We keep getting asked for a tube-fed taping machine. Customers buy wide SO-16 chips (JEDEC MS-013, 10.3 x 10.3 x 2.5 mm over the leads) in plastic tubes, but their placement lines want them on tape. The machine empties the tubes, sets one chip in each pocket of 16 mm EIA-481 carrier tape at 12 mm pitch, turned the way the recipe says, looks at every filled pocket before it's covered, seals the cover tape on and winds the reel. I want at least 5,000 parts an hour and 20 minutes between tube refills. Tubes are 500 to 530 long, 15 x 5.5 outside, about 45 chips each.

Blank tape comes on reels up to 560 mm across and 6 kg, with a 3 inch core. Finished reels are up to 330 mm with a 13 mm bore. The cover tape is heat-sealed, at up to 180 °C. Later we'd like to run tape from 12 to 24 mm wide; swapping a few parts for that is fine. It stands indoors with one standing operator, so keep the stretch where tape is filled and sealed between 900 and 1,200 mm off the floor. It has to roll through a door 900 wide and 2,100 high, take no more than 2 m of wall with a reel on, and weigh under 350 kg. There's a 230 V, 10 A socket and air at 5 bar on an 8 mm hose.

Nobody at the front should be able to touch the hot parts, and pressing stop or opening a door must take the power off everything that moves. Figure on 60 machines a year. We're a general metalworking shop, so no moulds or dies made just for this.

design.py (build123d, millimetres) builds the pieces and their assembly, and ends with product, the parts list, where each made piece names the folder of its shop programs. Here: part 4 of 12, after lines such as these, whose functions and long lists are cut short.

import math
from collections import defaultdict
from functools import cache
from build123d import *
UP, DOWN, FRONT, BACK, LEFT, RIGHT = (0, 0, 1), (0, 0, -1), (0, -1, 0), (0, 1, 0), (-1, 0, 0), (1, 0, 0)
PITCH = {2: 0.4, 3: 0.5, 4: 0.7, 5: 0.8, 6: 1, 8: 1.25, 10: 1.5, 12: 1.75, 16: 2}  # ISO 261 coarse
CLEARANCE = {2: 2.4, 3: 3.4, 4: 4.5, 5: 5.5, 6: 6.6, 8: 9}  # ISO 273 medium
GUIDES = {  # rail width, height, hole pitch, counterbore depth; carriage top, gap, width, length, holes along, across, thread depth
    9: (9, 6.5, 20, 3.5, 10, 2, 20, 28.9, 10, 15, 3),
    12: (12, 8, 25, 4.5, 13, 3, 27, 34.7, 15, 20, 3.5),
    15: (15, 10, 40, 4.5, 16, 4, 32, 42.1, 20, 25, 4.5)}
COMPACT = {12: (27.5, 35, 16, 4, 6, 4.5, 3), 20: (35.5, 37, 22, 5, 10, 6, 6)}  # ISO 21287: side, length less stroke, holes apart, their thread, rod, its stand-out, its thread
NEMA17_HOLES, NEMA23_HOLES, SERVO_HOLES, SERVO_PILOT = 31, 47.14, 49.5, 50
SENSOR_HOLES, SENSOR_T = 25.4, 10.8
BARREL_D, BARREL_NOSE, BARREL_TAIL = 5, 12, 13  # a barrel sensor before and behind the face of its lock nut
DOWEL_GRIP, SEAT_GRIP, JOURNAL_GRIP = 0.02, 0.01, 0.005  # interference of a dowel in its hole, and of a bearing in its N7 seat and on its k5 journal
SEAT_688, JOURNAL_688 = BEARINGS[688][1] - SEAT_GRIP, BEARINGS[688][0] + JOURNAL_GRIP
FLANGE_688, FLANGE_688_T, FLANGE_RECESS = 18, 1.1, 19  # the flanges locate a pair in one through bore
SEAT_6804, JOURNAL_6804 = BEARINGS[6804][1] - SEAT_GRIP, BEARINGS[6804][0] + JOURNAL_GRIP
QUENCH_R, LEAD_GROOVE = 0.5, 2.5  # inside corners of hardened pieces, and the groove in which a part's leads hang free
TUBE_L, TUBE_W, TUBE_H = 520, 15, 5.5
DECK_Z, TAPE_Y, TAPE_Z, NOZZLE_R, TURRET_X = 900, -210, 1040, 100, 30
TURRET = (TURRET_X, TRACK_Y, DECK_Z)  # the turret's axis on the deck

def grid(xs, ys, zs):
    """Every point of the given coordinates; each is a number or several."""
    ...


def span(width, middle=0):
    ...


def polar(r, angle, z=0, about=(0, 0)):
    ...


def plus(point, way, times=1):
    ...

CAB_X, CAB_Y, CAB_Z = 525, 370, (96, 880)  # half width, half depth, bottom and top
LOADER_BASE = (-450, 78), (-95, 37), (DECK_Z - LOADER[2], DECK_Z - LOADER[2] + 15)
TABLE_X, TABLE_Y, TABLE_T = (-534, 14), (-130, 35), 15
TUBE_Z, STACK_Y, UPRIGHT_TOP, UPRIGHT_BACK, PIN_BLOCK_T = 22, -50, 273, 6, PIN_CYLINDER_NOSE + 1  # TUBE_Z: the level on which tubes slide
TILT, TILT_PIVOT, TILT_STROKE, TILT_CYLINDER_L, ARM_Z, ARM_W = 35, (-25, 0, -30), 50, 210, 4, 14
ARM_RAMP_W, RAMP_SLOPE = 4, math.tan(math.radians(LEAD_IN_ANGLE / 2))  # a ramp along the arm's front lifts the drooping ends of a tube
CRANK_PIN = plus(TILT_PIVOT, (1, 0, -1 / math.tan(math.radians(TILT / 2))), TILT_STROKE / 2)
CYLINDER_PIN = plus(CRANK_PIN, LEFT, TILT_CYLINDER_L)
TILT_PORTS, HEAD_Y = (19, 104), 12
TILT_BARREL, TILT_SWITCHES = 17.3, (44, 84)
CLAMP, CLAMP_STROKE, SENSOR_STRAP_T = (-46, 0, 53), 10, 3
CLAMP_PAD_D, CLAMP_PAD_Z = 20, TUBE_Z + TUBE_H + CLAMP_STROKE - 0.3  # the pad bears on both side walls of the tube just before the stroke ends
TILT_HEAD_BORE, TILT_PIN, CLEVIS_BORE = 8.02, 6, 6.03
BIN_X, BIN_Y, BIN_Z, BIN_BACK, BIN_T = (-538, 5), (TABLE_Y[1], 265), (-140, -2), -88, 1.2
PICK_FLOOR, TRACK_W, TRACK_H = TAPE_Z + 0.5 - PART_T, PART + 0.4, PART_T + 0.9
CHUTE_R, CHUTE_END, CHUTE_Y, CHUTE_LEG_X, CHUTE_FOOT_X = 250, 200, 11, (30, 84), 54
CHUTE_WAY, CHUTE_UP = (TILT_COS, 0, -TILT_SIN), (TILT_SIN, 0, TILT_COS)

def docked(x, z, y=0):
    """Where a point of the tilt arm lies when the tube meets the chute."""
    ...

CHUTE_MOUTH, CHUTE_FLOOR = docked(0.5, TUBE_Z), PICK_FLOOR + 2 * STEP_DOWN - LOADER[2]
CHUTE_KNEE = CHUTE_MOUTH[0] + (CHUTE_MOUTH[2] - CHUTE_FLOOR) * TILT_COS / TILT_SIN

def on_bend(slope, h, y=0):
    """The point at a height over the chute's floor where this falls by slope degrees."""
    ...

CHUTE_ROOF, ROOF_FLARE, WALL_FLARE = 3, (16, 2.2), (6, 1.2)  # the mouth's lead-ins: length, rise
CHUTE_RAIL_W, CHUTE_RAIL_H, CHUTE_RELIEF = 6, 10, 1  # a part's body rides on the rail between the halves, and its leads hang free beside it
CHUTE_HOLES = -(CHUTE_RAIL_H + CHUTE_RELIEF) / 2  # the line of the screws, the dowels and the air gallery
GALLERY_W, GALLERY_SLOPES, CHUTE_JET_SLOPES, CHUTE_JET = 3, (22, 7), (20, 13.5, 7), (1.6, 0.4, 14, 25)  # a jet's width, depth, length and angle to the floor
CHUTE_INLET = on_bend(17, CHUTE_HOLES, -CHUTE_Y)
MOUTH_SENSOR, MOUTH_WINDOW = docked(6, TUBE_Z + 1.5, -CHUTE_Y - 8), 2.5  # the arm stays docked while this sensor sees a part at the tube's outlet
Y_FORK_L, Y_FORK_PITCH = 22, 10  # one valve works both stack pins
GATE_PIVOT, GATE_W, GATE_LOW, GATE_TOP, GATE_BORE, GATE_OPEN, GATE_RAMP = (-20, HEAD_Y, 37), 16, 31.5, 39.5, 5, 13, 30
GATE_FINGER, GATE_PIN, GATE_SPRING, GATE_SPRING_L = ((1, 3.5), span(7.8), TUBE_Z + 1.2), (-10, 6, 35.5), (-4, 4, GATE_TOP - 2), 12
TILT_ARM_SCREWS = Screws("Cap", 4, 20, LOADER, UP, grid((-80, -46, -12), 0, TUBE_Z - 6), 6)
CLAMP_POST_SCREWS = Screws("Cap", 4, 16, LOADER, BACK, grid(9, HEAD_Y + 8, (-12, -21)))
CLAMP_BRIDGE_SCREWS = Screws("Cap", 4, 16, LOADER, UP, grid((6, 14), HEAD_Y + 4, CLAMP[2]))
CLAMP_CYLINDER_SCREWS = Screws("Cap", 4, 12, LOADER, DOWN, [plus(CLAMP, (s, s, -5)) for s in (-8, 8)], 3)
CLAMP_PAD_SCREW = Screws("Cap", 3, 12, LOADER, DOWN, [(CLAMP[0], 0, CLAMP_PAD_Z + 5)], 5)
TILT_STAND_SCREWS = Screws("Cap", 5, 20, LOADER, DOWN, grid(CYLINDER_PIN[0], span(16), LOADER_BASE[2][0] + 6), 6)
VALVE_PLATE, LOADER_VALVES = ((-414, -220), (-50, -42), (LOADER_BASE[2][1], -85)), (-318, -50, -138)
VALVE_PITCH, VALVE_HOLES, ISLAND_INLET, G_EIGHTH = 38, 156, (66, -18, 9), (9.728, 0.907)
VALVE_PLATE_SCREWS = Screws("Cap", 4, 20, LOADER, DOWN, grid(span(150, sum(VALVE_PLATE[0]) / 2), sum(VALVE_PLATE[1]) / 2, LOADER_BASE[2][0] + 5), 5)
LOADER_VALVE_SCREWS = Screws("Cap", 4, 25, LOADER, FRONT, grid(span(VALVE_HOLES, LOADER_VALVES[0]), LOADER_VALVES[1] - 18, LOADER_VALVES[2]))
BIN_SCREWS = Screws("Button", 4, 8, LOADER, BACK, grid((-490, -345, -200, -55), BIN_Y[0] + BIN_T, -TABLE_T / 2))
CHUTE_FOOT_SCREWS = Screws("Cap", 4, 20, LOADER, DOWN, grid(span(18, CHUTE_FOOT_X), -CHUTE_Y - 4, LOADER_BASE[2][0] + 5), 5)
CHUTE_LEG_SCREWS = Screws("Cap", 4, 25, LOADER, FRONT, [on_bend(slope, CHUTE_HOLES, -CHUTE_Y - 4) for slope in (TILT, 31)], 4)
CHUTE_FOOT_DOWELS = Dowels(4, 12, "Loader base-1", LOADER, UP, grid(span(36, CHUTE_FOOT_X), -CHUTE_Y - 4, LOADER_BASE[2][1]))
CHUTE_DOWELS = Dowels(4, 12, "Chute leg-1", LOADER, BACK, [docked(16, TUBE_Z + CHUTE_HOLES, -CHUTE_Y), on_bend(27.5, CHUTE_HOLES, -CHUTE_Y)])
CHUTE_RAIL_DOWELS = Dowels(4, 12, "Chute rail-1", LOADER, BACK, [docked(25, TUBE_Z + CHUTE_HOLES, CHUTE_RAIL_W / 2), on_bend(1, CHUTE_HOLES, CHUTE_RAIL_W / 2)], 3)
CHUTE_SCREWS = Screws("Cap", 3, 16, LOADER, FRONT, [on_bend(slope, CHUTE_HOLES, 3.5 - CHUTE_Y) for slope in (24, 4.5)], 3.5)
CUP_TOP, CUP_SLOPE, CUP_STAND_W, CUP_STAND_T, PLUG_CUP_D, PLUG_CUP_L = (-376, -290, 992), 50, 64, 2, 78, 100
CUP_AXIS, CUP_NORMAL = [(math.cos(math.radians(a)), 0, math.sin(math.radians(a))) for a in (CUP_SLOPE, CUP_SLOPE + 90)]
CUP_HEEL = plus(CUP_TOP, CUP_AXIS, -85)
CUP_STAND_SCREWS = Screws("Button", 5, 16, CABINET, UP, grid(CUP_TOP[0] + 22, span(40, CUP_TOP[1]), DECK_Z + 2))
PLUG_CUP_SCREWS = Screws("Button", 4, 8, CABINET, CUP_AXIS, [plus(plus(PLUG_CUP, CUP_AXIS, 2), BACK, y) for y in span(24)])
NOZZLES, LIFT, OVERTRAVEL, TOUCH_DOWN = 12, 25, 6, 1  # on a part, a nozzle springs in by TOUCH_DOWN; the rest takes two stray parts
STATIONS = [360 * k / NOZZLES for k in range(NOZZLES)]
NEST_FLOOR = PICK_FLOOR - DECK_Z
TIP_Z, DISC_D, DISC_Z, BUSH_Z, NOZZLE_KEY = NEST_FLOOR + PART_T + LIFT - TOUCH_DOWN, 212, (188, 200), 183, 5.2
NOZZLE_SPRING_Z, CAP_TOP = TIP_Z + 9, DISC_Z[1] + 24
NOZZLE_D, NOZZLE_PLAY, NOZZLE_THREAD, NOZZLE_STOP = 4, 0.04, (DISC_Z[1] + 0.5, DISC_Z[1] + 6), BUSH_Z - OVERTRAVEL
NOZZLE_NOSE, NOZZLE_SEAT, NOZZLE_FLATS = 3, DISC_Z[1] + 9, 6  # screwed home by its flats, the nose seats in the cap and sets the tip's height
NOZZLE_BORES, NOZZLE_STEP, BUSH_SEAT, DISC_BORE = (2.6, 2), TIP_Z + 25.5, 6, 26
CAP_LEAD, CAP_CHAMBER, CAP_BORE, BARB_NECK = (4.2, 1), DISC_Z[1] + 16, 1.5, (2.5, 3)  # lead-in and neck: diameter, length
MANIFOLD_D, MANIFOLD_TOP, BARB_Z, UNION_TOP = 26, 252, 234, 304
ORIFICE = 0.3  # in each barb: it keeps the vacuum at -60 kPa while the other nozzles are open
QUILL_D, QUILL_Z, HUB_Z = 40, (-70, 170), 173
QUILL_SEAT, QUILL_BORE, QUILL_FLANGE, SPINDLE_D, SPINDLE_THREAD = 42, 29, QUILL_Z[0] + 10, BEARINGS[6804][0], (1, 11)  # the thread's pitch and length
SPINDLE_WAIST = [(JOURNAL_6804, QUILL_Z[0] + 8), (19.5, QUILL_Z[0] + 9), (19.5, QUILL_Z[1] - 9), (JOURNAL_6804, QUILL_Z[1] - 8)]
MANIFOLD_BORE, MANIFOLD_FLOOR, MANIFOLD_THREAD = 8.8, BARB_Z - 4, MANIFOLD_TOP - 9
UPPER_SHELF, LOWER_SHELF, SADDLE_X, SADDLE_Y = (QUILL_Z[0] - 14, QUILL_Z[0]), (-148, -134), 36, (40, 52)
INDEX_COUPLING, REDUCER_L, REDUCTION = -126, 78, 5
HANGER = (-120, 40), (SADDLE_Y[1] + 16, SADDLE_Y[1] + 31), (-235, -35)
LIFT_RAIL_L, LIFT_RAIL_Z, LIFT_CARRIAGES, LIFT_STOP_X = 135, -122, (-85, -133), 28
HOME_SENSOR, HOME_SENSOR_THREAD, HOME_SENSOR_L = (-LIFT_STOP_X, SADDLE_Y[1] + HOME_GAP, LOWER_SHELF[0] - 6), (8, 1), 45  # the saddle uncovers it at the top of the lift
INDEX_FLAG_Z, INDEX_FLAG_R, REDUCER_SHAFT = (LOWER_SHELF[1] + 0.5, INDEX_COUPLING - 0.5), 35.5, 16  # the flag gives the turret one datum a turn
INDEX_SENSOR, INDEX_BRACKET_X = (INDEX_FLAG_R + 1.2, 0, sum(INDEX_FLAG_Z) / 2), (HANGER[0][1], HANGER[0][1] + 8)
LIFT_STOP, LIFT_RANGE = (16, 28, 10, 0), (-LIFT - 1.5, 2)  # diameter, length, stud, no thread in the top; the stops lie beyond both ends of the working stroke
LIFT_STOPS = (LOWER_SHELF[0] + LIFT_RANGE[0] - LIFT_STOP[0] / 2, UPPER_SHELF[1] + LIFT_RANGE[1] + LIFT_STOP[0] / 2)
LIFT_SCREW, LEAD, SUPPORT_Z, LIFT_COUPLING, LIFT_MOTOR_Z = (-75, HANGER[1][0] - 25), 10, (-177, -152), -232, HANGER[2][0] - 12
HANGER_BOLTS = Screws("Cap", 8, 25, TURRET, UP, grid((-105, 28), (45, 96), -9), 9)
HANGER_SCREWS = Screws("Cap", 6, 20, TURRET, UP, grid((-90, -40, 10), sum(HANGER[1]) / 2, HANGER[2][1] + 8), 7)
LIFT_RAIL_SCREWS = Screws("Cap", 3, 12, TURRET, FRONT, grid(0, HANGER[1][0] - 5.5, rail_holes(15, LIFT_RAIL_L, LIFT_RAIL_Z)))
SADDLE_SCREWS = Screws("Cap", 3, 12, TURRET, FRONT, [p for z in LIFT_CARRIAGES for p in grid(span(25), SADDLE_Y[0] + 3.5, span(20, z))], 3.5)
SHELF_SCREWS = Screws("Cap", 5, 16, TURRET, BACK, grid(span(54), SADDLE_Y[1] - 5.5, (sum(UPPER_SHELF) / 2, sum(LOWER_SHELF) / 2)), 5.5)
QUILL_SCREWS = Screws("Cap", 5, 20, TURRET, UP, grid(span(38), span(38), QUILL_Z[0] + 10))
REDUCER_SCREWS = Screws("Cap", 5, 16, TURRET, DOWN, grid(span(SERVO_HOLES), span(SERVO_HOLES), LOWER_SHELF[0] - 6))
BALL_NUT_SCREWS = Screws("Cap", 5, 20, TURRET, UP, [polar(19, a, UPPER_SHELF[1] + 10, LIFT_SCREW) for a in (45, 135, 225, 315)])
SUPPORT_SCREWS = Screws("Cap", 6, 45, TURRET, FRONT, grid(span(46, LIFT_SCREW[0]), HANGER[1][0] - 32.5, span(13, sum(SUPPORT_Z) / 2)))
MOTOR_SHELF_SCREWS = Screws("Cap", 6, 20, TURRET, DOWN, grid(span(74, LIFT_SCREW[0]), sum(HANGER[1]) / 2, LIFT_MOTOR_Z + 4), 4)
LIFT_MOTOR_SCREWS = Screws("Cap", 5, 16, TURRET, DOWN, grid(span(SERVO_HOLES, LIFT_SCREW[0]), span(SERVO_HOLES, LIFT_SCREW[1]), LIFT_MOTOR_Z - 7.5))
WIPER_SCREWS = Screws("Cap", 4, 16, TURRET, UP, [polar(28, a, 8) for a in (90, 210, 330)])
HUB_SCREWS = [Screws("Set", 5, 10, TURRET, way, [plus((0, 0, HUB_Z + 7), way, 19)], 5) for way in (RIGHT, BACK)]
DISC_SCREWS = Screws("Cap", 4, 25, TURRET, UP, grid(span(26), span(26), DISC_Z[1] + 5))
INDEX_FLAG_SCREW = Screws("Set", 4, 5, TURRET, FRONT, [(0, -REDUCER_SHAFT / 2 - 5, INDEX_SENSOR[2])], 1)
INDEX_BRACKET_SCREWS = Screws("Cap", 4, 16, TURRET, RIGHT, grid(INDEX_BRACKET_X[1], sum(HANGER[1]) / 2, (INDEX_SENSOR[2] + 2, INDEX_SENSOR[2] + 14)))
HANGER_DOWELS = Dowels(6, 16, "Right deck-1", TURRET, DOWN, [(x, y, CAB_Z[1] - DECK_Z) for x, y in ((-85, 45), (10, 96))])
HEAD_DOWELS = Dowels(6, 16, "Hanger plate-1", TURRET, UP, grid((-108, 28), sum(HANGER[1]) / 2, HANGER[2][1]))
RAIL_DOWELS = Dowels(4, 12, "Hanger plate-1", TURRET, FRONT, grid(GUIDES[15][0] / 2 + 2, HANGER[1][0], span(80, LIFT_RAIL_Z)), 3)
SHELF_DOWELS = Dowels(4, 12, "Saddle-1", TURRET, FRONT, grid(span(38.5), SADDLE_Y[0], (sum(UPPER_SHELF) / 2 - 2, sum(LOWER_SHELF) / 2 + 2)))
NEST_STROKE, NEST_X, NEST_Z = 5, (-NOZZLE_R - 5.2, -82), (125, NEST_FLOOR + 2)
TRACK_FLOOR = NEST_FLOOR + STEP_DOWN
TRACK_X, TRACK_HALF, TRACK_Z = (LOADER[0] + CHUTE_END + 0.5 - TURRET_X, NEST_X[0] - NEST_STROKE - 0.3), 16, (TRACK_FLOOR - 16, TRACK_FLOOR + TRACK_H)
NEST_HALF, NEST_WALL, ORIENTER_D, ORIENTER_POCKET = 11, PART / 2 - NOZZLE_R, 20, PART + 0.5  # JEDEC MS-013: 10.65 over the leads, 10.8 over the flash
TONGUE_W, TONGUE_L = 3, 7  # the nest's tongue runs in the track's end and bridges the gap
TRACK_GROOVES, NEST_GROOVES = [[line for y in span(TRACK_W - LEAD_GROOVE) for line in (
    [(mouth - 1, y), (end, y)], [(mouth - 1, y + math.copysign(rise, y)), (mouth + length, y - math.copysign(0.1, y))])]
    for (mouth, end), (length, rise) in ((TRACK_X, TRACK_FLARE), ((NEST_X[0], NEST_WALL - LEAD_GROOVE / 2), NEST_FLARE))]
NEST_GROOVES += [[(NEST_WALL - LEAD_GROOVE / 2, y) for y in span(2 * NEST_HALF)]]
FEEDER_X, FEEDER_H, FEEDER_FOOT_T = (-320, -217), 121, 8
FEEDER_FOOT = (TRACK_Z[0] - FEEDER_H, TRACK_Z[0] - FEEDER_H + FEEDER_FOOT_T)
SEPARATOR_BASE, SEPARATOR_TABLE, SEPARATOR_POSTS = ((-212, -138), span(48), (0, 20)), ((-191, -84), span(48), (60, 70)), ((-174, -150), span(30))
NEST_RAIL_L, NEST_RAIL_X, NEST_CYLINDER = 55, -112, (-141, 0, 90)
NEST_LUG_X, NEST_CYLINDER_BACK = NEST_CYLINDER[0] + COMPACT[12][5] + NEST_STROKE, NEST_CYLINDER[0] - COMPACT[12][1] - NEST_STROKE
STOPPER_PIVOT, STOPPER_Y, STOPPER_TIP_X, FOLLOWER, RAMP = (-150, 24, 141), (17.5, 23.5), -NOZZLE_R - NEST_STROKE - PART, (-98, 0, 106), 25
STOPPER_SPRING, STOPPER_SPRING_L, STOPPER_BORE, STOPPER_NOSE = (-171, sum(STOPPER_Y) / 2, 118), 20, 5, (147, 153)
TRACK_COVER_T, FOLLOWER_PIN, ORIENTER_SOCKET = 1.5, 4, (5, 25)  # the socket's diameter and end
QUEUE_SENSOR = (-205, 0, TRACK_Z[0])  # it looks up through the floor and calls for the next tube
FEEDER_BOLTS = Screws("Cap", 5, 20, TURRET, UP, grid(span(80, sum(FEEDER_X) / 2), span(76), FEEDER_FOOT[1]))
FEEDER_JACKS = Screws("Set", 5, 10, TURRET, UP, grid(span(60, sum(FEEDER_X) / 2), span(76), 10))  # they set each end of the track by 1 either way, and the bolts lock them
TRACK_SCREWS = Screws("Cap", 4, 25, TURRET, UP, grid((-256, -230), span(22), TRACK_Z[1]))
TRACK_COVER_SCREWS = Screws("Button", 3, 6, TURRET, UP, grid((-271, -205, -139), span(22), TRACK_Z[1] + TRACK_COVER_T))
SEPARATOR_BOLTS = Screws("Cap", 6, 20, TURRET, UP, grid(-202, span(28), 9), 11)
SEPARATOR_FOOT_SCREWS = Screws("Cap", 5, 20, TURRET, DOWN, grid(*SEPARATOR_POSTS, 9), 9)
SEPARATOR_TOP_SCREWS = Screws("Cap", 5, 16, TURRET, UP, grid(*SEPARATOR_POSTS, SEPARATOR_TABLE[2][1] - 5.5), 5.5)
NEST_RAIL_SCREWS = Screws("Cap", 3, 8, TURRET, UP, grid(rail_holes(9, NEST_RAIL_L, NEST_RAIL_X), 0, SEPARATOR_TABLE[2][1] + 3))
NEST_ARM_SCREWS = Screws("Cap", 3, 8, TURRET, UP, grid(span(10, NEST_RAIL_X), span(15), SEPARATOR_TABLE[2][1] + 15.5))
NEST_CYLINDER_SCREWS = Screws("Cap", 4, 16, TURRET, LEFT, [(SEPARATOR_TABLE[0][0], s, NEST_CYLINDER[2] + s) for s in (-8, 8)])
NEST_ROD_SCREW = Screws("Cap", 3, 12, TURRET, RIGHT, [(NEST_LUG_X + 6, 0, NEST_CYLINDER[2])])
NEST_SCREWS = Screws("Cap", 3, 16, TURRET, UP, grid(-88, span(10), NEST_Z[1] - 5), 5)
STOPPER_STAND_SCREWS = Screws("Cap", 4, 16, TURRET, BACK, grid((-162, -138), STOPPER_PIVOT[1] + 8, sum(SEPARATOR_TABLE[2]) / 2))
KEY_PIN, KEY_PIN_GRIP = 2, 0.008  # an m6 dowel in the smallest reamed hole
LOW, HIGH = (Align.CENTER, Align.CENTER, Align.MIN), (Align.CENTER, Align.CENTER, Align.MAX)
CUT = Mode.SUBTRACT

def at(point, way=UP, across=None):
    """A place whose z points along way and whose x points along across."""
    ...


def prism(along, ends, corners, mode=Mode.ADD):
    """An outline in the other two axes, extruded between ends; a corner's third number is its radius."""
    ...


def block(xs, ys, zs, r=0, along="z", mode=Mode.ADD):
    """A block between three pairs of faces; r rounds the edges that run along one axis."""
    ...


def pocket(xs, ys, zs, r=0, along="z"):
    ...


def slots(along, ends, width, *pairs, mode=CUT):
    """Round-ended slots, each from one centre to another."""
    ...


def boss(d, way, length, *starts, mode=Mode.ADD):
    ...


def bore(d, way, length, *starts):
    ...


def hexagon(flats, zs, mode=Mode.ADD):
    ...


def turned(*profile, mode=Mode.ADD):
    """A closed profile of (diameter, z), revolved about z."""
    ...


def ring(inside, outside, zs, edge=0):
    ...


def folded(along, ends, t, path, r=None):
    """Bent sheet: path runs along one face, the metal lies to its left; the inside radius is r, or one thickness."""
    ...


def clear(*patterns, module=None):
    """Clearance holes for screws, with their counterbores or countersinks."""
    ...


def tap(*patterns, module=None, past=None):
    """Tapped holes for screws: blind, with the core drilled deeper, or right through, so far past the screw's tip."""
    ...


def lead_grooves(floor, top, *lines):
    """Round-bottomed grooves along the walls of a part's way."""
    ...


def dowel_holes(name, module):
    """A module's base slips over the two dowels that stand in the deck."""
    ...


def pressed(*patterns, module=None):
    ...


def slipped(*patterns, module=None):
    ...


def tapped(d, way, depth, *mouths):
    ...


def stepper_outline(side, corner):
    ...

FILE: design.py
@cache
def make_pivot_block():
    """About its bearing, which opens toward -y."""
    top = -TABLE_T - TILT_PIVOT[2]
    with BuildPart() as part:
        prism("y", (0, 12), [(-16, top), (-16, -14, 8), (16, -14, 8), (16, top)])
        bore(SEAT_688, BACK, 12, (0, 0, 0))
        bore(FLANGE_RECESS, BACK, FLANGE_688_T, (0, 0, 0))
        tapped(4, DOWN, 9, *grid(span(23), 7, top))
    return part.part


def make_tilt_shaft():
    with BuildPart() as shaft:
        ring(0, JOURNAL_688, span(2 * HEAD_Y + 14), 0.5)
        pocket((3.5, 5), span(8), span(8))
    return shaft.part


def make_tilt_head():
    x, _, z = CRANK_PIN
    with BuildPart() as head:
        prism("y", span(2 * HEAD_Y), [(-90, ARM_Z), (-90, -12), (-42, -12, 6), (-40, -40), (x - 20, z + 36, 10), (x - 5, z - 10, 6), (x + 10, z - 5, 6), (-8, -27, 6), (16, -27), (16, -6), (0, -6, 4), (0, ARM_Z)])
        for ys in ((-HEAD_Y, -2.9), (2.9, HEAD_Y)):
            pocket((-50, 20), ys, (z - 15, z + 30))
        bore(TILT_HEAD_BORE, BACK, 2 * HEAD_Y, plus(TILT_PIVOT, FRONT, HEAD_Y))
        bore(TILT_PIN - DOWEL_GRIP, BACK, 2 * HEAD_Y, plus(CRANK_PIN, FRONT, HEAD_Y))
        bore(5, LEFT, 20, TILT_PIVOT)
        tap(TILT_ARM_SCREWS, CLAMP_POST_SCREWS)
    return head.part


def make_tilt_arm():
    front, back = span(ARM_W)
    with BuildPart() as arm:
        prism("x", (-TUBE_L + 20, 0), [(front - ARM_RAMP_W, ARM_Z), (back, ARM_Z), (back, TUBE_Z), (front, TUBE_Z), (front - ARM_RAMP_W, TUBE_Z - ARM_RAMP_W * RAMP_SLOPE)])
        clear(TILT_ARM_SCREWS)
    return arm.part


def make_clamp_post():
    """Its lug carries the gate; emptied tubes leave beneath it."""
    lug, top = GATE_PIVOT[0] - 6, CLAMP[2] - 8
    with BuildPart() as post:
        prism("y", (HEAD_Y, HEAD_Y + 8), [(2, -27), (18, -27), (18, top), (lug, top), (lug, GATE_LOW, 3), (2, GATE_LOW, 4.5)])
        bore(4, BACK, 8, GATE_PIVOT)
        clear(CLAMP_POST_SCREWS)
        tap(CLAMP_BRIDGE_SCREWS)
    return post.part


def make_gate():
    """Shut, its tail bears on the clamp's bridge."""
    (face, nose), (front, back), tip = GATE_FINGER
    tail, bridge, rear = GATE_PIVOT[0] - 11, CLAMP[2] - 8, HEAD_Y - 0.1
    with BuildPart() as gate:
        prism("y", (front, rear), [(tail, bridge), (tail, GATE_LOW + 4), (tail + 5, GATE_LOW), (face, GATE_LOW, 2.2), (face, tip), (nose, tip, 1), (nose, GATE_TOP - 2.5), (face, GATE_TOP),
                                   (tail + 18, GATE_TOP, 3), (tail + 14, bridge - 3), (tail + 3, bridge - 3, 2.2), (tail + 3, bridge)])
        pocket((face - 3, nose), (back, rear), (tip, GATE_LOW))
        bore(GATE_BORE, FRONT, GATE_W, GATE_PIVOT)
        bore(FOLLOWER_PIN - DOWEL_GRIP, FRONT, GATE_W, (GATE_PIN[0], HEAD_Y, GATE_PIN[2]))
        bore(5.5, UP, 2, GATE_SPRING)
    return gate.part


def make_clamp_bridge():
    with BuildPart() as bridge:
        block((CLAMP[0] - 16, 20), (-14, HEAD_Y + 9), (CLAMP[2] - 8, CLAMP[2]), 3)
        bore(8, DOWN, 8, CLAMP)
        bore(5.5, UP, GATE_SPRING_L, GATE_SPRING)
        clear(CLAMP_BRIDGE_SCREWS, CLAMP_CYLINDER_SCREWS)
    return bridge.part


def make_clamp_pad():
    height, sink = CLAMP[2] - COMPACT[12][5] - CLAMP_PAD_Z, CLAMP_PAD_SCREW.sink
    with BuildPart() as pad:
        turned((6.5, 0), (CLAMP_PAD_D - 1, 0), (CLAMP_PAD_D, 0.5), (CLAMP_PAD_D, 5), (12, 7), (7, 7), (7, height), (3.4, height), (3.4, sink), (6.5, sink))
    return pad.part


def make_tilt_stand():
    x, _, z = CYLINDER_PIN
    with BuildPart() as stand:
        prism("y", span(28), [(x - 11, LOADER_BASE[2][1]), (x + 11, LOADER_BASE[2][1]), (x + 11, z + 10, 6), (x - 11, z + 10, 6)])
        pocket(span(22, x), span(12.2), (z - 11, z + 10))
        bore(TILT_PIN - DOWEL_GRIP, BACK, 28, (x, -14, z))
        tap(TILT_STAND_SCREWS)
    return stand.part


def make_tilt_cylinder():
    """ISO 6432, 16 bore, about its rear pin; the ports face +x."""
    with BuildPart() as body:
        turned((0, 13), (20, 13), (20, 25), (TILT_BARREL, 25), (TILT_BARREL, 98), (20, 98), (20, 110), (16, 110), (16, 127), (6.1, 127), (6.1, 98), (16, 98), (16, 90 - TILT_STROKE), (0, 90 - TILT_STROKE))
        slots("y", span(12), 16, ((0, 0), (0, 8)), mode=Mode.ADD)
        bore(6.1, BACK, 12, (0, -6, 0))
        bore(5, LEFT, 5, *grid(10, 0, TILT_PORTS))
    return body.part


def make_tilt_rod():
    with BuildPart() as rod:
        turned((0, 90), (15.9, 90), (15.9, 98), (6, 98), (6, TILT_CYLINDER_L - 12), (0, TILT_CYLINDER_L - 12))
    return rod.part

def make_clevis():
    with BuildPart() as clevis:  # DIN 71752 G6 x 12
        block(span(12), span(12), (-18, 7), 2, "y")
        boss(9.8, DOWN, 6, (0, 0, -18))
        hexagon(10, (-27, -24))
        pocket(span(12), span(6), (-12, 7))
        bore(CLEVIS_BORE, BACK, 12, (0, -6, 0))
        bore(6, UP, 15, (0, 0, -27))
    return clevis.part


def make_valve_plate():
    with BuildPart() as plate:
        block(*VALVE_PLATE)
        tap(VALVE_PLATE_SCREWS)
        tap(LOADER_VALVE_SCREWS, past=4)
        bore(12, BACK, 8, *[(LOADER_VALVES[0] + (k - 1.5) * VALVE_PITCH, LOADER_VALVES[1], LOADER_VALVES[2] - 34) for k in range(4)])
    return plate.part


@cache
def make_valve_island():
    places = [(k - 1.5) * VALVE_PITCH for k in range(4)]
    with BuildPart() as island:
        block(span(VALVE_HOLES + 12), span(36), (0, 18))
        for x in places:
            block(span(18, x), (-24, 24), (18, 42), 1)
            block(span(14, x), (-22, 12), (42, 44))
        boss(10, UP, 13, *grid(places, (-14, 4), 44))
        bore(4, DOWN, 11, *grid(places, (-14, 4), 57))  # outlets
        bore(4.5, UP, 18, *grid(span(VALVE_HOLES), 0, 0))
        bore(G_EIGHTH[0], BACK, 8, *grid(span(2 * ISLAND_INLET[0]), *ISLAND_INLET[1:]))  # exhaust and inlet
    return island.part


@cache
def make_valve_coil():
    with BuildPart() as coil:
        block(span(22), (24, 50), (18, 43), 2, "y")
        block(span(16), (28, 46), (43, 58), 2)
    return coil.part


@cache
def make_y_fork():
    """Its stem plugs into a push-in port, whose mouth lies at z = 0."""
    left, right = span(Y_FORK_PITCH)
    with BuildPart() as fork:
        turned((0, -11), (4, -11), (4, 2), (8, 2), (8, 7), (0, 7))
        slots("z", (7, Y_FORK_L), 9, ((left, 0), (right, 0)), mode=Mode.ADD)
        bore(4, DOWN, 11, *grid((left, right), 0, Y_FORK_L))
        slots("z", (9, Y_FORK_L - 11), 3, ((left, 0), (right, 0)))
        bore(2.5, UP, 20, (0, 0, -11))
    return fork.part


def make_tube_bin():
    with BuildPart() as trough:
        folded("x", BIN_X, BIN_T, [(BIN_Y[0], BIN_Z[1]), (BIN_Y[0], BIN_Z[0]), (BIN_Y[1], BIN_Z[0]), (BIN_Y[1], BIN_BACK)])
        clear(BIN_SCREWS)
    return trough.part


@cache
def make_bin_end():
    with BuildPart() as end:
        prism("x", (0, BIN_T), [(BIN_Y[0], BIN_Z[1] - 8), (BIN_Y[0], BIN_Z[0], 2 * BIN_T), (BIN_Y[1], BIN_Z[0], 2 * BIN_T), (BIN_Y[1], BIN_BACK)])
    return end.part


def chute_band(low, high):
    """The outline between two heights over the chute's floor."""
    over = lambda along, h: plus(plus(CHUTE_MOUTH, CHUTE_WAY, along), CHUTE_UP, h)[::2]
    mouth = lambda h: [over(0, h + ROOF_FLARE[1]), over(ROOF_FLARE[0], h)] if h == CHUTE_ROOF else [over(0, h)]
    edge = lambda h: [*mouth(h), (CHUTE_KNEE + h * math.tan(math.radians(TILT / 2)), CHUTE_FLOOR + h, CHUTE_R - h), (CHUTE_END, CHUTE_FLOOR + h)]
    return edge(low) + edge(high)[::-1]


def make_chute_rail():
    first, last = GALLERY_SLOPES
    with BuildPart() as rail:
        prism("y", span(CHUTE_RAIL_W), chute_band(-CHUTE_RAIL_H, 0))
        with BuildSketch(Plane.XZ):
            with BuildLine(mode=Mode.PRIVATE) as middle:
                ThreePointArc(*[on_bend(slope, CHUTE_HOLES)[::2] for slope in (first, (first + last) / 2, last)])
            SlotArc(middle.wire(), GALLERY_W)
        extrude(amount=CHUTE_RAIL_W, both=True, mode=CUT)
        clear(CHUTE_LEG_SCREWS, CHUTE_SCREWS)
        pressed(CHUTE_RAIL_DOWELS)
    return rail.part


def make_chute_half(side):
    (length, rise), (jet_w, jet_depth, jet_l, jet_angle), face, outward = WALL_FLARE, CHUTE_JET, side * CHUTE_RAIL_W / 2, (0, side, 0)
    jet = lambda slope, root: (root, polar(jet_l, jet_angle - slope, 0, root)[:2])
    with BuildPart() as half:
        prism("y", (face, side * CHUTE_Y), chute_band(-CHUTE_RAIL_H, -CHUTE_RELIEF))
        prism("y", (side * TRACK_W / 2, side * CHUTE_Y), chute_band(-CHUTE_RELIEF, CHUTE_ROOF))
        prism("y", (side * 1.5, side * CHUTE_Y), chute_band(CHUTE_ROOF, 6))  # the roof leaves a slit for clearing jams
        fillet([edge for edge in half.edges().filter_by_position(Axis.Y, *span(0.01, side * TRACK_W / 2)) if edge.length > 7], QUENCH_R)
        with BuildSketch(Plane(plus(CHUTE_MOUTH, CHUTE_UP, -CHUTE_RELIEF), x_dir=CHUTE_WAY, z_dir=CHUTE_UP)) as flare:
            with BuildLine():
                wall = FilletPolyline((0, side * (TRACK_W / 2 + rise)), (1.5 * length, side * (TRACK_W - rise) / 2), (1.5 * length, 0), radius=2.5)
                Polyline(wall @ 1, (0, 0), wall @ 0)
            make_face()
        extrude(flare.sketch, amount=8, dir=CHUTE_UP, mode=CUT)
        slots("y", (face, face + side * jet_depth), jet_w, *[jet(slope, on_bend(slope, CHUTE_HOLES)[::2]) for slope in CHUTE_JET_SLOPES])
        bore(CHUTE_RAIL_DOWELS.d + DOWEL_GRIP, outward, CHUTE_Y, *[(x, 0, z) for x, _, z in CHUTE_RAIL_DOWELS.seats])
        if side < 0:
            bore(5, BACK, CHUTE_Y, CHUTE_INLET)
            bore(CLEARANCE[BARREL_D], BACK, BARREL_NOSE + 0.2, MOUTH_SENSOR)
            bore(MOUTH_WINDOW, BACK, BARREL_NOSE + 3, MOUTH_SENSOR)
            clear(CHUTE_LEG_SCREWS, CHUTE_SCREWS)
            slipped(CHUTE_DOWELS)
        else:
            tap(CHUTE_LEG_SCREWS, CHUTE_SCREWS, past=8)
    return half.part


def make_chute_leg():
    """The top of its horn is the ramp that opens the gate."""
    x0, x1 = CHUTE_LEG_X
    pin = Vector(GATE_PIVOT[::2]) + (Vector(GATE_PIN[::2]) - Vector(GATE_PIVOT[::2])).rotate(Axis.Z, GATE_OPEN)
    touch = polar(FOLLOWER_PIN / 2, GATE_RAMP - 90, 0, (pin.X, pin.Y))
    crest, toe = [docked(*polar(s, GATE_RAMP, 0, touch)[:2])[::2] for s in (4, -6)]
    with BuildPart() as leg:
        prism("y", (-CHUTE_Y - 8, -CHUTE_Y), [(x0, LOADER_BASE[2][1]), (x1, LOADER_BASE[2][1]), (x1, -36), crest, (*toe, 1), (toe[0], toe[1] - 6), (x0, -24, 8)])
        bore(BARREL_D, BACK, BARREL_NOSE, MOUTH_SENSOR)
        clear(CHUTE_LEG_SCREWS)
        tap(CHUTE_FOOT_SCREWS)
        pressed(CHUTE_DOWELS)
        slipped(CHUTE_FOOT_DOWELS)
    return leg.part


def make_sensor_strap():
    """An angle; the sensor lies on z = 0, the upright at x = 15."""
    with BuildPart() as strap:
        folded("y", (-70, 18), SENSOR_STRAP_T, [(15, -20), (15, 0), (-6, 0)])
        bore(CLEARANCE[3], LEFT, SENSOR_STRAP_T, *grid(15, (-50, -64), -14))
        bore(3, DOWN, SENSOR_STRAP_T, *grid(0, span(SENSOR_HOLES), 0))
    return strap.part


def make_cup_stand():
    x, y, z = CUP_TOP
    with BuildPart() as stand:
        folded("y", span(CUP_STAND_W, y), CUP_STAND_T, [(x + 32, DECK_Z + CUP_STAND_T), (x + 12, DECK_Z + CUP_STAND_T), (x + 12, z), (x, z), CUP_HEEL[::2], plus(CUP_HEEL, CUP_NORMAL, 50)[::2]])
        clear(CUP_STAND_SCREWS, PLUG_CUP_SCREWS)
    return stand.part


@cache
def make_cup_stand_side():
    x, _, z = CUP_TOP
    with BuildPart() as side:
        prism("y", (0, CUP_STAND_T), [(x - (z - DECK_Z) * CUP_AXIS[0] / CUP_AXIS[2], DECK_Z, 2), (x + 12, DECK_Z), (x + 12, z, 4), (x, z, 4)])
    return side.part


def make_plug_cup():
    d, length = PLUG_CUP_D, PLUG_CUP_L
    with BuildPart() as cup:
        turned((0, 0), (d - 6, 0), (d, 3), (d, length - 10), (d - 5, length - 3), (d - 16, length), (d - 18, length - 1.5), (d - 8, length - 4), (d - 3, length - 10), (d - 3, 4), (d - 7, 2), (0, 2))
        bore(CLEARANCE[4], UP, 2, *grid(span(24), 0, 0))
    return cup.part


# ---------------------------------------------------------------- Turret drive
def make_hanger_head():
    with BuildPart() as head:
        block(HANGER[0], (34, 108), (HANGER[2][1], CAB_Z[1] - DECK_Z), 4)
        clear(HANGER_SCREWS)
        tap(HANGER_BOLTS, past=5)
        slipped(HANGER_DOWELS, HEAD_DOWELS)
    return head.part


def make_hanger_plate():
    with BuildPart() as plate:
        block(*HANGER)
        tap(HANGER_SCREWS, MOTOR_SHELF_SCREWS, LIFT_RAIL_SCREWS, INDEX_BRACKET_SCREWS)
        pressed(HEAD_DOWELS, RAIL_DOWELS)
        tap(SUPPORT_SCREWS, past=10)
        bore(LIFT_STOP[2], BACK, 40, *grid(LIFT_STOP_X, HANGER[1][0], LIFT_STOPS))
        bore(HOME_SENSOR_THREAD[0], BACK, 40, HOME_SENSOR)
        bore(10, BACK, 40, *SHELF_SCREWS.seats)  # a key reaches the shelves' screws
    return plate.part


def make_saddle():
    with BuildPart() as saddle:
        block(span(2 * SADDLE_X), SADDLE_Y, (LOWER_SHELF[0], UPPER_SHELF[1]))
        block(span(4, GUIDES[15][6] / 2 + 2), (SADDLE_Y[1], SADDLE_Y[1] + 3), (LOWER_SHELF[0], UPPER_SHELF[1]))  # the carriages are pushed against this ledge
        clear(SADDLE_SCREWS, SHELF_SCREWS)
        pressed(SHELF_DOWELS)
    return saddle.part


def make_quill_shelf():
    x, y = LIFT_SCREW
    with BuildPart() as shelf:
        prism("z", UPPER_SHELF, [(SADDLE_X, -35, 10), (SADDLE_X, SADDLE_Y[0]), (-SADDLE_X - 10, SADDLE_Y[0], 5), (-SADDLE_X - 10, y + 22), (x - 27, y + 22, 6), (x - 27, y - 25, 10), (-SADDLE_X, -35, 10)])
        bore(QUILL_SEAT, UP, 14, (0, 0, UPPER_SHELF[0]))
        bore(28.2, UP, 14, (x, y, UPPER_SHELF[0]))
        tap(QUILL_SCREWS, BALL_NUT_SCREWS, past=6)
        tap(SHELF_SCREWS)
        slipped(SHELF_DOWELS)
    return shelf.part


def make_reducer_shelf():
    with BuildPart() as shelf:
        prism("z", LOWER_SHELF, [(SADDLE_X, -35, 8), (SADDLE_X, SADDLE_Y[0]), (-SADDLE_X, SADDLE_Y[0]), (-SADDLE_X, -35, 8)])
        bore(SERVO_PILOT, UP, 14, (0, 0, LOWER_SHELF[0]))
        tap(REDUCER_SCREWS, past=6)
        tap(SHELF_SCREWS, past=1.2)
        bore(4.2, FRONT, SHELF_SCREWS.length + 2.5, *SHELF_SCREWS.seats)
        slipped(SHELF_DOWELS)
    return shelf.part


def make_index_flag():
    low, top = INDEX_FLAG_Z
    with BuildPart() as flag:
        prism("z", INDEX_FLAG_Z, [(-14, -14, 8), (12, -14, 8), (INDEX_FLAG_R, -4), (INDEX_FLAG_R, 4), (12, 14, 8), (-14, 14, 8)])
        bore(REDUCER_SHAFT, UP, top - low, (0, 0, low))
        bore(INDEX_FLAG_SCREW.d, FRONT, 14, (0, 0, INDEX_SENSOR[2]))
    return flag.part


def make_index_bracket():
    with BuildPart() as bracket:
        block(INDEX_BRACKET_X, (-10, HANGER[1][1]), (INDEX_SENSOR[2] - 9, INDEX_SENSOR[2] + 21), 3, "x")
        bore(HOME_SENSOR_THREAD[0], RIGHT, HOME_SENSOR_L, INDEX_SENSOR)
        clear(INDEX_BRACKET_SCREWS)
    return bracket.part


def make_lift_motor_shelf():
    with BuildPart() as shelf:
        block(span(90, LIFT_SCREW[0]), (LIFT_SCREW[1] - 34, HANGER[1][1]), (LIFT_MOTOR_Z, HANGER[2][0]), 3)
        bore(SERVO_PILOT, UP, 12, (*LIFT_SCREW, LIFT_MOTOR_Z))
        clear(MOTOR_SHELF_SCREWS)
        tap(LIFT_MOTOR_SCREWS, past=6)
    return shelf.part


def make_quill():
    low, top = QUILL_Z
    with BuildPart() as quill:
        turned((35, low - 3), (QUILL_SEAT - 0.05, low - 3), (QUILL_SEAT - 0.05, low), (66, low), (66, QUILL_FLANGE), (QUILL_D, QUILL_FLANGE), (QUILL_D, top - 2), (QUILL_D - 1.5, top),
               (SEAT_6804, top), (SEAT_6804, top - 7), (QUILL_BORE, top - 7), (QUILL_BORE, low + 7), (SEAT_6804, low + 7), (SEAT_6804, low), (35, low))
        clear(QUILL_SCREWS)
    return quill.part


def make_turret_spindle():
    (low, top), thread, hub = QUILL_Z, QUILL_Z[0] - SPINDLE_THREAD[1], SPINDLE_D - 0.02
    with BuildPart() as spindle:
        turned((0, low - 26), (15, low - 26), (16, low - 25.5), (16, thread), (SPINDLE_D - 1.5, thread), (SPINDLE_D, thread + 0.75), (SPINDLE_D, low + 1.5), (JOURNAL_6804, low + 2), *SPINDLE_WAIST,
               (JOURNAL_6804, top), (23.5, top), (23.5, HUB_Z), (hub, HUB_Z), (hub, DISC_Z[0] - 0.5), (hub - 1, DISC_Z[0]), (0, DISC_Z[0]))
        pocket((9, 11), span(12), (HUB_Z + 3, HUB_Z + 11))  # flats for the hub's set screws
        pocket(span(12), (9, 11), (HUB_Z + 3, HUB_Z + 11))
    return spindle.part


def make_lock_nut(thread, d, face, height):
    with BuildPart() as nut:
        turned((thread, 0), (face, 0), (face, 0.5), (d, 0.5), (d, height), (thread, height))
        bore(4, UP, height, *[polar(d / 2, a) for a in range(0, 360, 90)])
    return nut.part


def make_coupling(lower, upper):
    waves = [p for k in range(4) for p in ((32, 14 + 4 * k), (38, 16 + 4 * k))]
    with BuildPart() as coupling:
        turned((lower, 0), (40, 0), (40, 14), *waves, (32, 30), (40, 30), (40, 44), (upper, 44), (upper, 30), (28, 30), (28, 14), (lower, 14))
        for zs in ((0, 11), (33, 44)):
            pocket((0, 20), span(1.5), zs)  # the clamp hubs' slits
    return coupling.part


def make_reducer():
    with BuildPart() as housing:
        block(span(60), span(60), (-6, 0), 4)
        block(span(60), span(60), (-REDUCER_L, 14 - REDUCER_L), 4)
        boss(58, DOWN, REDUCER_L, (0, 0, 0))
        boss(50, UP, 7, (0, 0, 0))
        bore(16.1, DOWN, 32, (0, 0, 7))
        bore(50, UP, 4, (0, 0, -REDUCER_L))
        bore(28.1, UP, REDUCER_L - 25, (0, 0, -REDUCER_L))
        bore(5.5, DOWN, 6, *grid(span(SERVO_HOLES), span(SERVO_HOLES), 0))
        bore(5, UP, 10, *grid(span(SERVO_HOLES), span(SERVO_HOLES), -REDUCER_L))
    return housing.part


def make_reducer_hub():
    with BuildPart() as hub:
        turned((14, 0), (28, 0), (28, 28), (16, 28), (16, REDUCER_L - 30), (0, REDUCER_L - 30), (0, 26), (14, 26))
        pocket((0, 14), span(1.5), (0, 26))
    return hub.part


def make_servo(length):
    with BuildPart() as case:
        block(span(60), span(60), (-7.5, 0), 4)
        prism("z", (22 - length, -7.5), stepper_outline(60, 18))
        boss(56, UP, 22, (0, 0, -length))
        boss(50, UP, 3, (0, 0, 0))
        for z in (11 - length, 36 - length):
            block(span(18), (25, 39), span(16, z), 2, "y")  # encoder and power sockets
        bore(14.1, DOWN, 23, (0, 0, 3))
        bore(5.5, DOWN, 7.5, *grid(span(SERVO_HOLES), span(SERVO_HOLES), 0))
    return case.part


def make_ball_screw():
    with BuildPart() as screw:
        turned((0, LIFT_COUPLING + 30), (10, LIFT_COUPLING + 30), (10, SUPPORT_Z[0] - 10), (12, SUPPORT_Z[0] - 10), (12, SUPPORT_Z[1]), (16, SUPPORT_Z[1]), (16, -49), (14, -48), (0, -48))
    return screw.part


def make_ball_nut():
    with BuildPart() as nut:
        turned((16.1, -47), (28, -47), (28, 0), (48, 0), (48, 10), (16.1, 10))
        for y in span(50):
            pocket(span(48), span(10, y), (0, 10))
        bore(5.5, UP, 10, *[polar(19, a) for a in (45, 135, 225, 315)])
        for d, x, length in ((7.5, -23, 4), (4.5, -27, 3), (6.5, -30, 4)):  # grease nipple
            boss(d, LEFT, length, (x, 0, 5))
        bore(2, LEFT, 34, (0, 0, 5))
    return nut.part


def make_screw_support():
    (x, y), foot = LIFT_SCREW, HANGER[1][0]
    with BuildPart() as support:  # BK12
        block(span(60, x), (foot - 32.5, foot), SUPPORT_Z)
        block(span(34, x), (foot - 43, foot), SUPPORT_Z)
        bore(19.1, UP, 25, (x, y, SUPPORT_Z[0]))
        clear(SUPPORT_SCREWS)
    return support.part


def make_quill_wiper():
    with BuildPart() as wiper:
        turned((QUILL_D + 3, 0), (66, 0), (66, 8), (QUILL_D + 0.3, 8), (QUILL_D + 0.3, 5), (QUILL_D + 3, 3))
        clear(WIPER_SCREWS)
    return wiper.part


# ---------------------------------------------------------------- Turret head
def make_turret_hub():
    with BuildPart() as hub:
        turned((SPINDLE_D, HUB_Z), (46, HUB_Z), (48, HUB_Z + 1), (48, DISC_Z[0]), (DISC_BORE - 0.02, DISC_Z[0]), (DISC_BORE - 0.02, DISC_Z[0] + 4), (SPINDLE_D, DISC_Z[0] + 4))
        for s in HUB_SCREWS:
            bore(5, s.out, 24, (0, 0, s.seats[0][2]))
        tap(DISC_SCREWS, past=10)
    return hub.part


def make_turret_disc():
    with BuildPart() as disc:
        ring(DISC_BORE, DISC_D, DISC_Z)
        bore(44, UP, 12, *[polar(60, a, DISC_Z[0]) for a in STATIONS[::2]])
        bore(BUSH_SEAT, UP, 12, *[polar(NOZZLE_R, a, DISC_Z[0]) for a in STATIONS])
        bore(KEY_PIN, UP, 12, *[polar(NOZZLE_R - NOZZLE_KEY, a, DISC_Z[0]) for a in STATIONS])
        bore(36, UP, 12, *[polar(DISC_D / 2 + 2, a + 180 / NOZZLES, DISC_Z[0]) for a in STATIONS])
        clear(DISC_SCREWS)
    return disc.part


@cache
def make_nozzle_bush():
    with BuildPart() as bush:
        turned((NOZZLE_D, BUSH_Z), (8, BUSH_Z), (8, DISC_Z[0]), (BUSH_SEAT + DOWEL_GRIP, DISC_Z[0]), (BUSH_SEAT + DOWEL_GRIP, DISC_Z[1] - 0.5), (BUSH_SEAT - 0.4, DISC_Z[1]), (NOZZLE_D, DISC_Z[1]))
    return bush.part


@cache
def make_nozzle():
    (thread, top), (mouth, passage), stem, collar = NOZZLE_THREAD, NOZZLE_BORES, NOZZLE_D - NOZZLE_PLAY, NOZZLE_SPRING_Z - 3
    with BuildPart() as nozzle:
        turned((mouth, TIP_Z), (4, TIP_Z), (4, TIP_Z + 3.5), (5, collar), (7, collar), (7, NOZZLE_SPRING_Z), (4.6, NOZZLE_SPRING_Z), (4.6, NOZZLE_STOP), (stem, NOZZLE_STOP),
               (stem, thread - 0.5), (NOZZLE_D, thread), (NOZZLE_D, top), (NOZZLE_NOSE, top + 0.5), (NOZZLE_NOSE, NOZZLE_SEAT), (passage, NOZZLE_SEAT), (passage, NOZZLE_STEP), (mouth, NOZZLE_STEP))
        for x in span(NOZZLE_FLATS + 1):
            pocket(span(1, x), span(7), (collar, NOZZLE_SPRING_Z))
    return nozzle.part


@cache
def make_nozzle_cap():
    low, (lead, lead_l), (neck, neck_l), core, thread = DISC_Z[1], CAP_LEAD, BARB_NECK, NOZZLE_D - PITCH[NOZZLE_D], NOZZLE_THREAD[1] + 1.5
    with BuildPart() as cap:
        turned((NOZZLE_D, low + lead_l), (lead, low + lead_l), (lead, low), (11, low), (11, low + 9), (8, low + 11), (8, CAP_TOP), (neck, CAP_TOP), (neck, CAP_TOP + neck_l), (3.1, CAP_TOP + neck_l),
               (2.4, CAP_TOP + 6), (CAP_BORE, CAP_TOP + 6), (CAP_BORE, CAP_CHAMBER), (NOZZLE_BORES[1], CAP_CHAMBER), (NOZZLE_BORES[1], NOZZLE_SEAT), (core, NOZZLE_SEAT), (core, thread), (NOZZLE_D, thread))
        pocket((-7, 1.1 - NOZZLE_KEY), span(KEY_PIN + 0.1), (low, low + 11))
    return cap.part


def make_manifold():
    low, port = DISC_Z[1], G_EIGHTH[0]
    with BuildPart() as manifold:
        turned((0, low - 4), (DISC_BORE - 0.02, low - 4), (DISC_BORE - 0.02, low), (48, low), (48, low + 5), (MANIFOLD_D, low + 5), (MANIFOLD_D, MANIFOLD_TOP - 2), (MANIFOLD_D - 4, MANIFOLD_TOP),
               (port, MANIFOLD_TOP), (port, MANIFOLD_THREAD), (MANIFOLD_BORE, MANIFOLD_THREAD), (MANIFOLD_BORE, MANIFOLD_FLOOR), (0, MANIFOLD_FLOOR))  # G1/8
        for a in STATIONS:
            tapped(3, polar(-1, a), 4, polar(MANIFOLD_D / 2, a, BARB_Z))
            with Locations(at(polar(MANIFOLD_D / 2 - 6, a, BARB_Z), polar(-1, a))):
                Cone(1.25, 0.75, 0.3, align=LOW, mode=CUT)  # the core drill's point
            bore(1.5, polar(1, a), 10, (0, 0, BARB_Z))
        clear(DISC_SCREWS)
    return manifold.part


@cache
def make_barb():
    with BuildPart() as barb:
        hexagon(4.5, (0, 2.5))
        turned((0, -3), (3, -3), (3, 2.5), (2.5, 2.5), (2.5, 5), (3.1, 5), (2.4, 8), (0, 8))
        bore(1.4, UP, 9, (0, 0, -1))
        bore(ORIFICE, UP, 2, (0, 0, -3))
    return barb.part


def make_union_rotor():
    with BuildPart() as rotor:
        hexagon(17, (0, 9))
        turned((0, -7), (9.728, -7), (9.728, 16), (14, 16), (14, 26), (0, 26))
        bore(5, UP, 33, (0, 0, -7))
    return rotor.part


def make_union_body():
    top = UNION_TOP - MANIFOLD_TOP
    with BuildPart() as body:
        turned((9.83, 9.5), (20, 9.5), (20, 32), (16, 35), (16, top - 5), (11, top - 5), (11, top - 3), (15, top - 3), (15, top), (8, top), (8, 30), (5, 30), (5, 26.05), (14.1, 26.05), (14.1, 15.95), (9.83, 15.95))
    return body.part


# ---------------------------------------------------------------- Track, separator and stations
def make_feeder_base():
    with BuildPart() as base:
        block(FEEDER_X, span(90), FEEDER_FOOT, 4)
        block((FEEDER_X[0] + 6, FEEDER_X[1] - 6), span(54), (FEEDER_FOOT[1], 19))
        clear(FEEDER_BOLTS)
        tap(FEEDER_JACKS, past=0)
    return base.part


def make_feeder():
    cover_screw = (FEEDER_X[1] - 24, -30, 42)
    with BuildPart() as feeder:
        block(FEEDER_X, span(60), (19, 115), 2)
        block((TRACK_X[0], FEEDER_X[1]), span(2 * TRACK_HALF), (115, TRACK_Z[0]))
        boss(7, FRONT, 2, cover_screw)
        bore(3, FRONT, 2, cover_screw)
        tap(TRACK_SCREWS, past=2)
    return feeder.part


def make_track():
    with BuildPart() as track:
        block(TRACK_X, span(2 * TRACK_HALF), TRACK_Z)
        pocket(TRACK_X, span(TRACK_W - LEAD_GROOVE), (TRACK_FLOOR, TRACK_Z[1]))
        lead_grooves(TRACK_FLOOR, TRACK_Z[1], *TRACK_GROOVES)
        slots("z", TRACK_Z, TONGUE_W + 1, ((TRACK_X[1] - TONGUE_L + 1, 0), (TRACK_X[1], 0)))
        prism("z", TRACK_Z, [(TRACK_X[1], -3.2), (TRACK_X[1], 3.2), (TRACK_X[1] - 3.2, 0)], mode=CUT)
        tapped(BARREL_D, UP, BARREL_NOSE + 1, QUEUE_SENSOR)
        clear(TRACK_SCREWS)
        tap(TRACK_COVER_SCREWS)
    return track.part


def make_track_cover():
    with BuildPart() as cover:
        block((TRACK_X[0], STOPPER_TIP_X - 6), span(2 * TRACK_HALF), (TRACK_Z[1], TRACK_Z[1] + TRACK_COVER_T), 1)
        slots("z", (TRACK_Z[1], TRACK_Z[1] + TRACK_COVER_T), 3, ((TRACK_X[0] + 10, 0), (STOPPER_TIP_X - 16, 0)))
        for x, y, z in TRACK_SCREWS.seats:
            pocket(span(9, x), (0.6 * y, 2 * y), (z, z + TRACK_COVER_T), 4)  # the cover lifts off past the track's screws
        clear(TRACK_COVER_SCREWS)
    return cover.part


def make_separator_base():
    with BuildPart() as base:
        block(*SEPARATOR_BASE, 2)
        dowel_holes("Separator", TURRET)
        clear(SEPARATOR_BOLTS, SEPARATOR_FOOT_SCREWS)
    return base.part

def make_separator_table():
    with BuildPart() as table:
        block(*SEPARATOR_TABLE)
        block((SEPARATOR_TABLE[0][0], NEST_CYLINDER_BACK), span(30), (SEPARATOR_TABLE[2][1], NEST_CYLINDER[2] + 14))
        clear(SEPARATOR_TOP_SCREWS, NEST_CYLINDER_SCREWS)
        tap(NEST_RAIL_SCREWS, past=8)
        tap(STOPPER_STAND_SCREWS)
    return table.part


def make_nest_arm():
    low, lug, column = SEPARATOR_TABLE[2][1] + 10, NEST_LUG_X, NEST_X[0] + 2
    with BuildPart() as arm:
        prism("y", span(22), [(lug, low), (NEST_X[1], low), (NEST_X[1], NEST_Z[0]), (column, NEST_Z[0]), (column, low + 5.5), (lug + 6, low + 5.5), (lug + 6, low + 17), (lug, low + 17)])
        bore(6, LEFT, NEST_X[1] - column, (NEST_X[1], 0, NEST_CYLINDER[2]))  # a key reaches the rod's screw
        bore(FOLLOWER_PIN - DOWEL_GRIP, BACK, 22, plus(FOLLOWER, FRONT, 11))
        clear(NEST_ARM_SCREWS, NEST_ROD_SCREW)
        tap(NEST_SCREWS)
    return arm.part


def make_nest():
    half = [(NEST_X[1], NEST_HALF), (NEST_X[0], NEST_HALF), (NEST_X[0], TONGUE_W / 2, 1.6), (NEST_X[0] - TONGUE_L, TONGUE_W / 2, 1)]
    with BuildPart() as nest:
        block(NEST_X, span(2 * NEST_HALF), NEST_Z)
        prism("z", (NEST_Z[0], NEST_FLOOR), half + [(x, -y, *r) for x, y, *r in half[::-1]])
        pocket((NEST_X[0], NEST_WALL - LEAD_GROOVE / 2), span(TRACK_W - LEAD_GROOVE), (NEST_FLOOR, NEST_Z[1]))
        lead_grooves(NEST_FLOOR, NEST_Z[1], *NEST_GROOVES)
        clear(NEST_SCREWS)
    return nest.part


def make_stopper_stand():
    x, y, z = STOPPER_PIVOT
    with BuildPart() as stand:
        prism("y", (y, y + 8), [(-178, SEPARATOR_TABLE[2][0]), (-131, SEPARATOR_TABLE[2][0]), (-131, 80), (x + 8, z + 8, 4), (x - 8, z + 8, 4), (-178, STOPPER_SPRING[2] + 2)])
        block((-178, -165), (TRACK_HALF + 0.5, y), (STOPPER_SPRING[2] - 6, STOPPER_SPRING[2] + 2))
        bore(4.2, UP, 2, STOPPER_SPRING)
        bore(4, BACK, 8, STOPPER_PIVOT)
        clear(STOPPER_STAND_SCREWS)
    return stand.part


def make_stopper_lever():
    touch = polar(2, RAMP + 90, 0, FOLLOWER[::2])
    ramp = [polar(s, RAMP, 0, touch)[:2] for s in (5, -11)]
    tip, (low, top) = span(9, STOPPER_TIP_X), STOPPER_NOSE
    with BuildPart() as lever:
        prism("y", STOPPER_Y, [(-176, 136), (-176, 146), (-145, top), (tip[1], top), (tip[1], low), (-138, low, 3), (-138, 136, 3), (-96, 117), *ramp, (-157, 132), (-159, 136, 3)])
        block(tip, (-5, STOPPER_Y[0]), STOPPER_NOSE)
        bore(STOPPER_BORE, FRONT, 8, STOPPER_PIVOT)
        bore(4, UP, top - low, (STOPPER_TIP_X, 0, low))
        bore(4.2, DOWN, 2, plus(STOPPER_SPRING, UP, STOPPER_SPRING_L))
    return lever.part
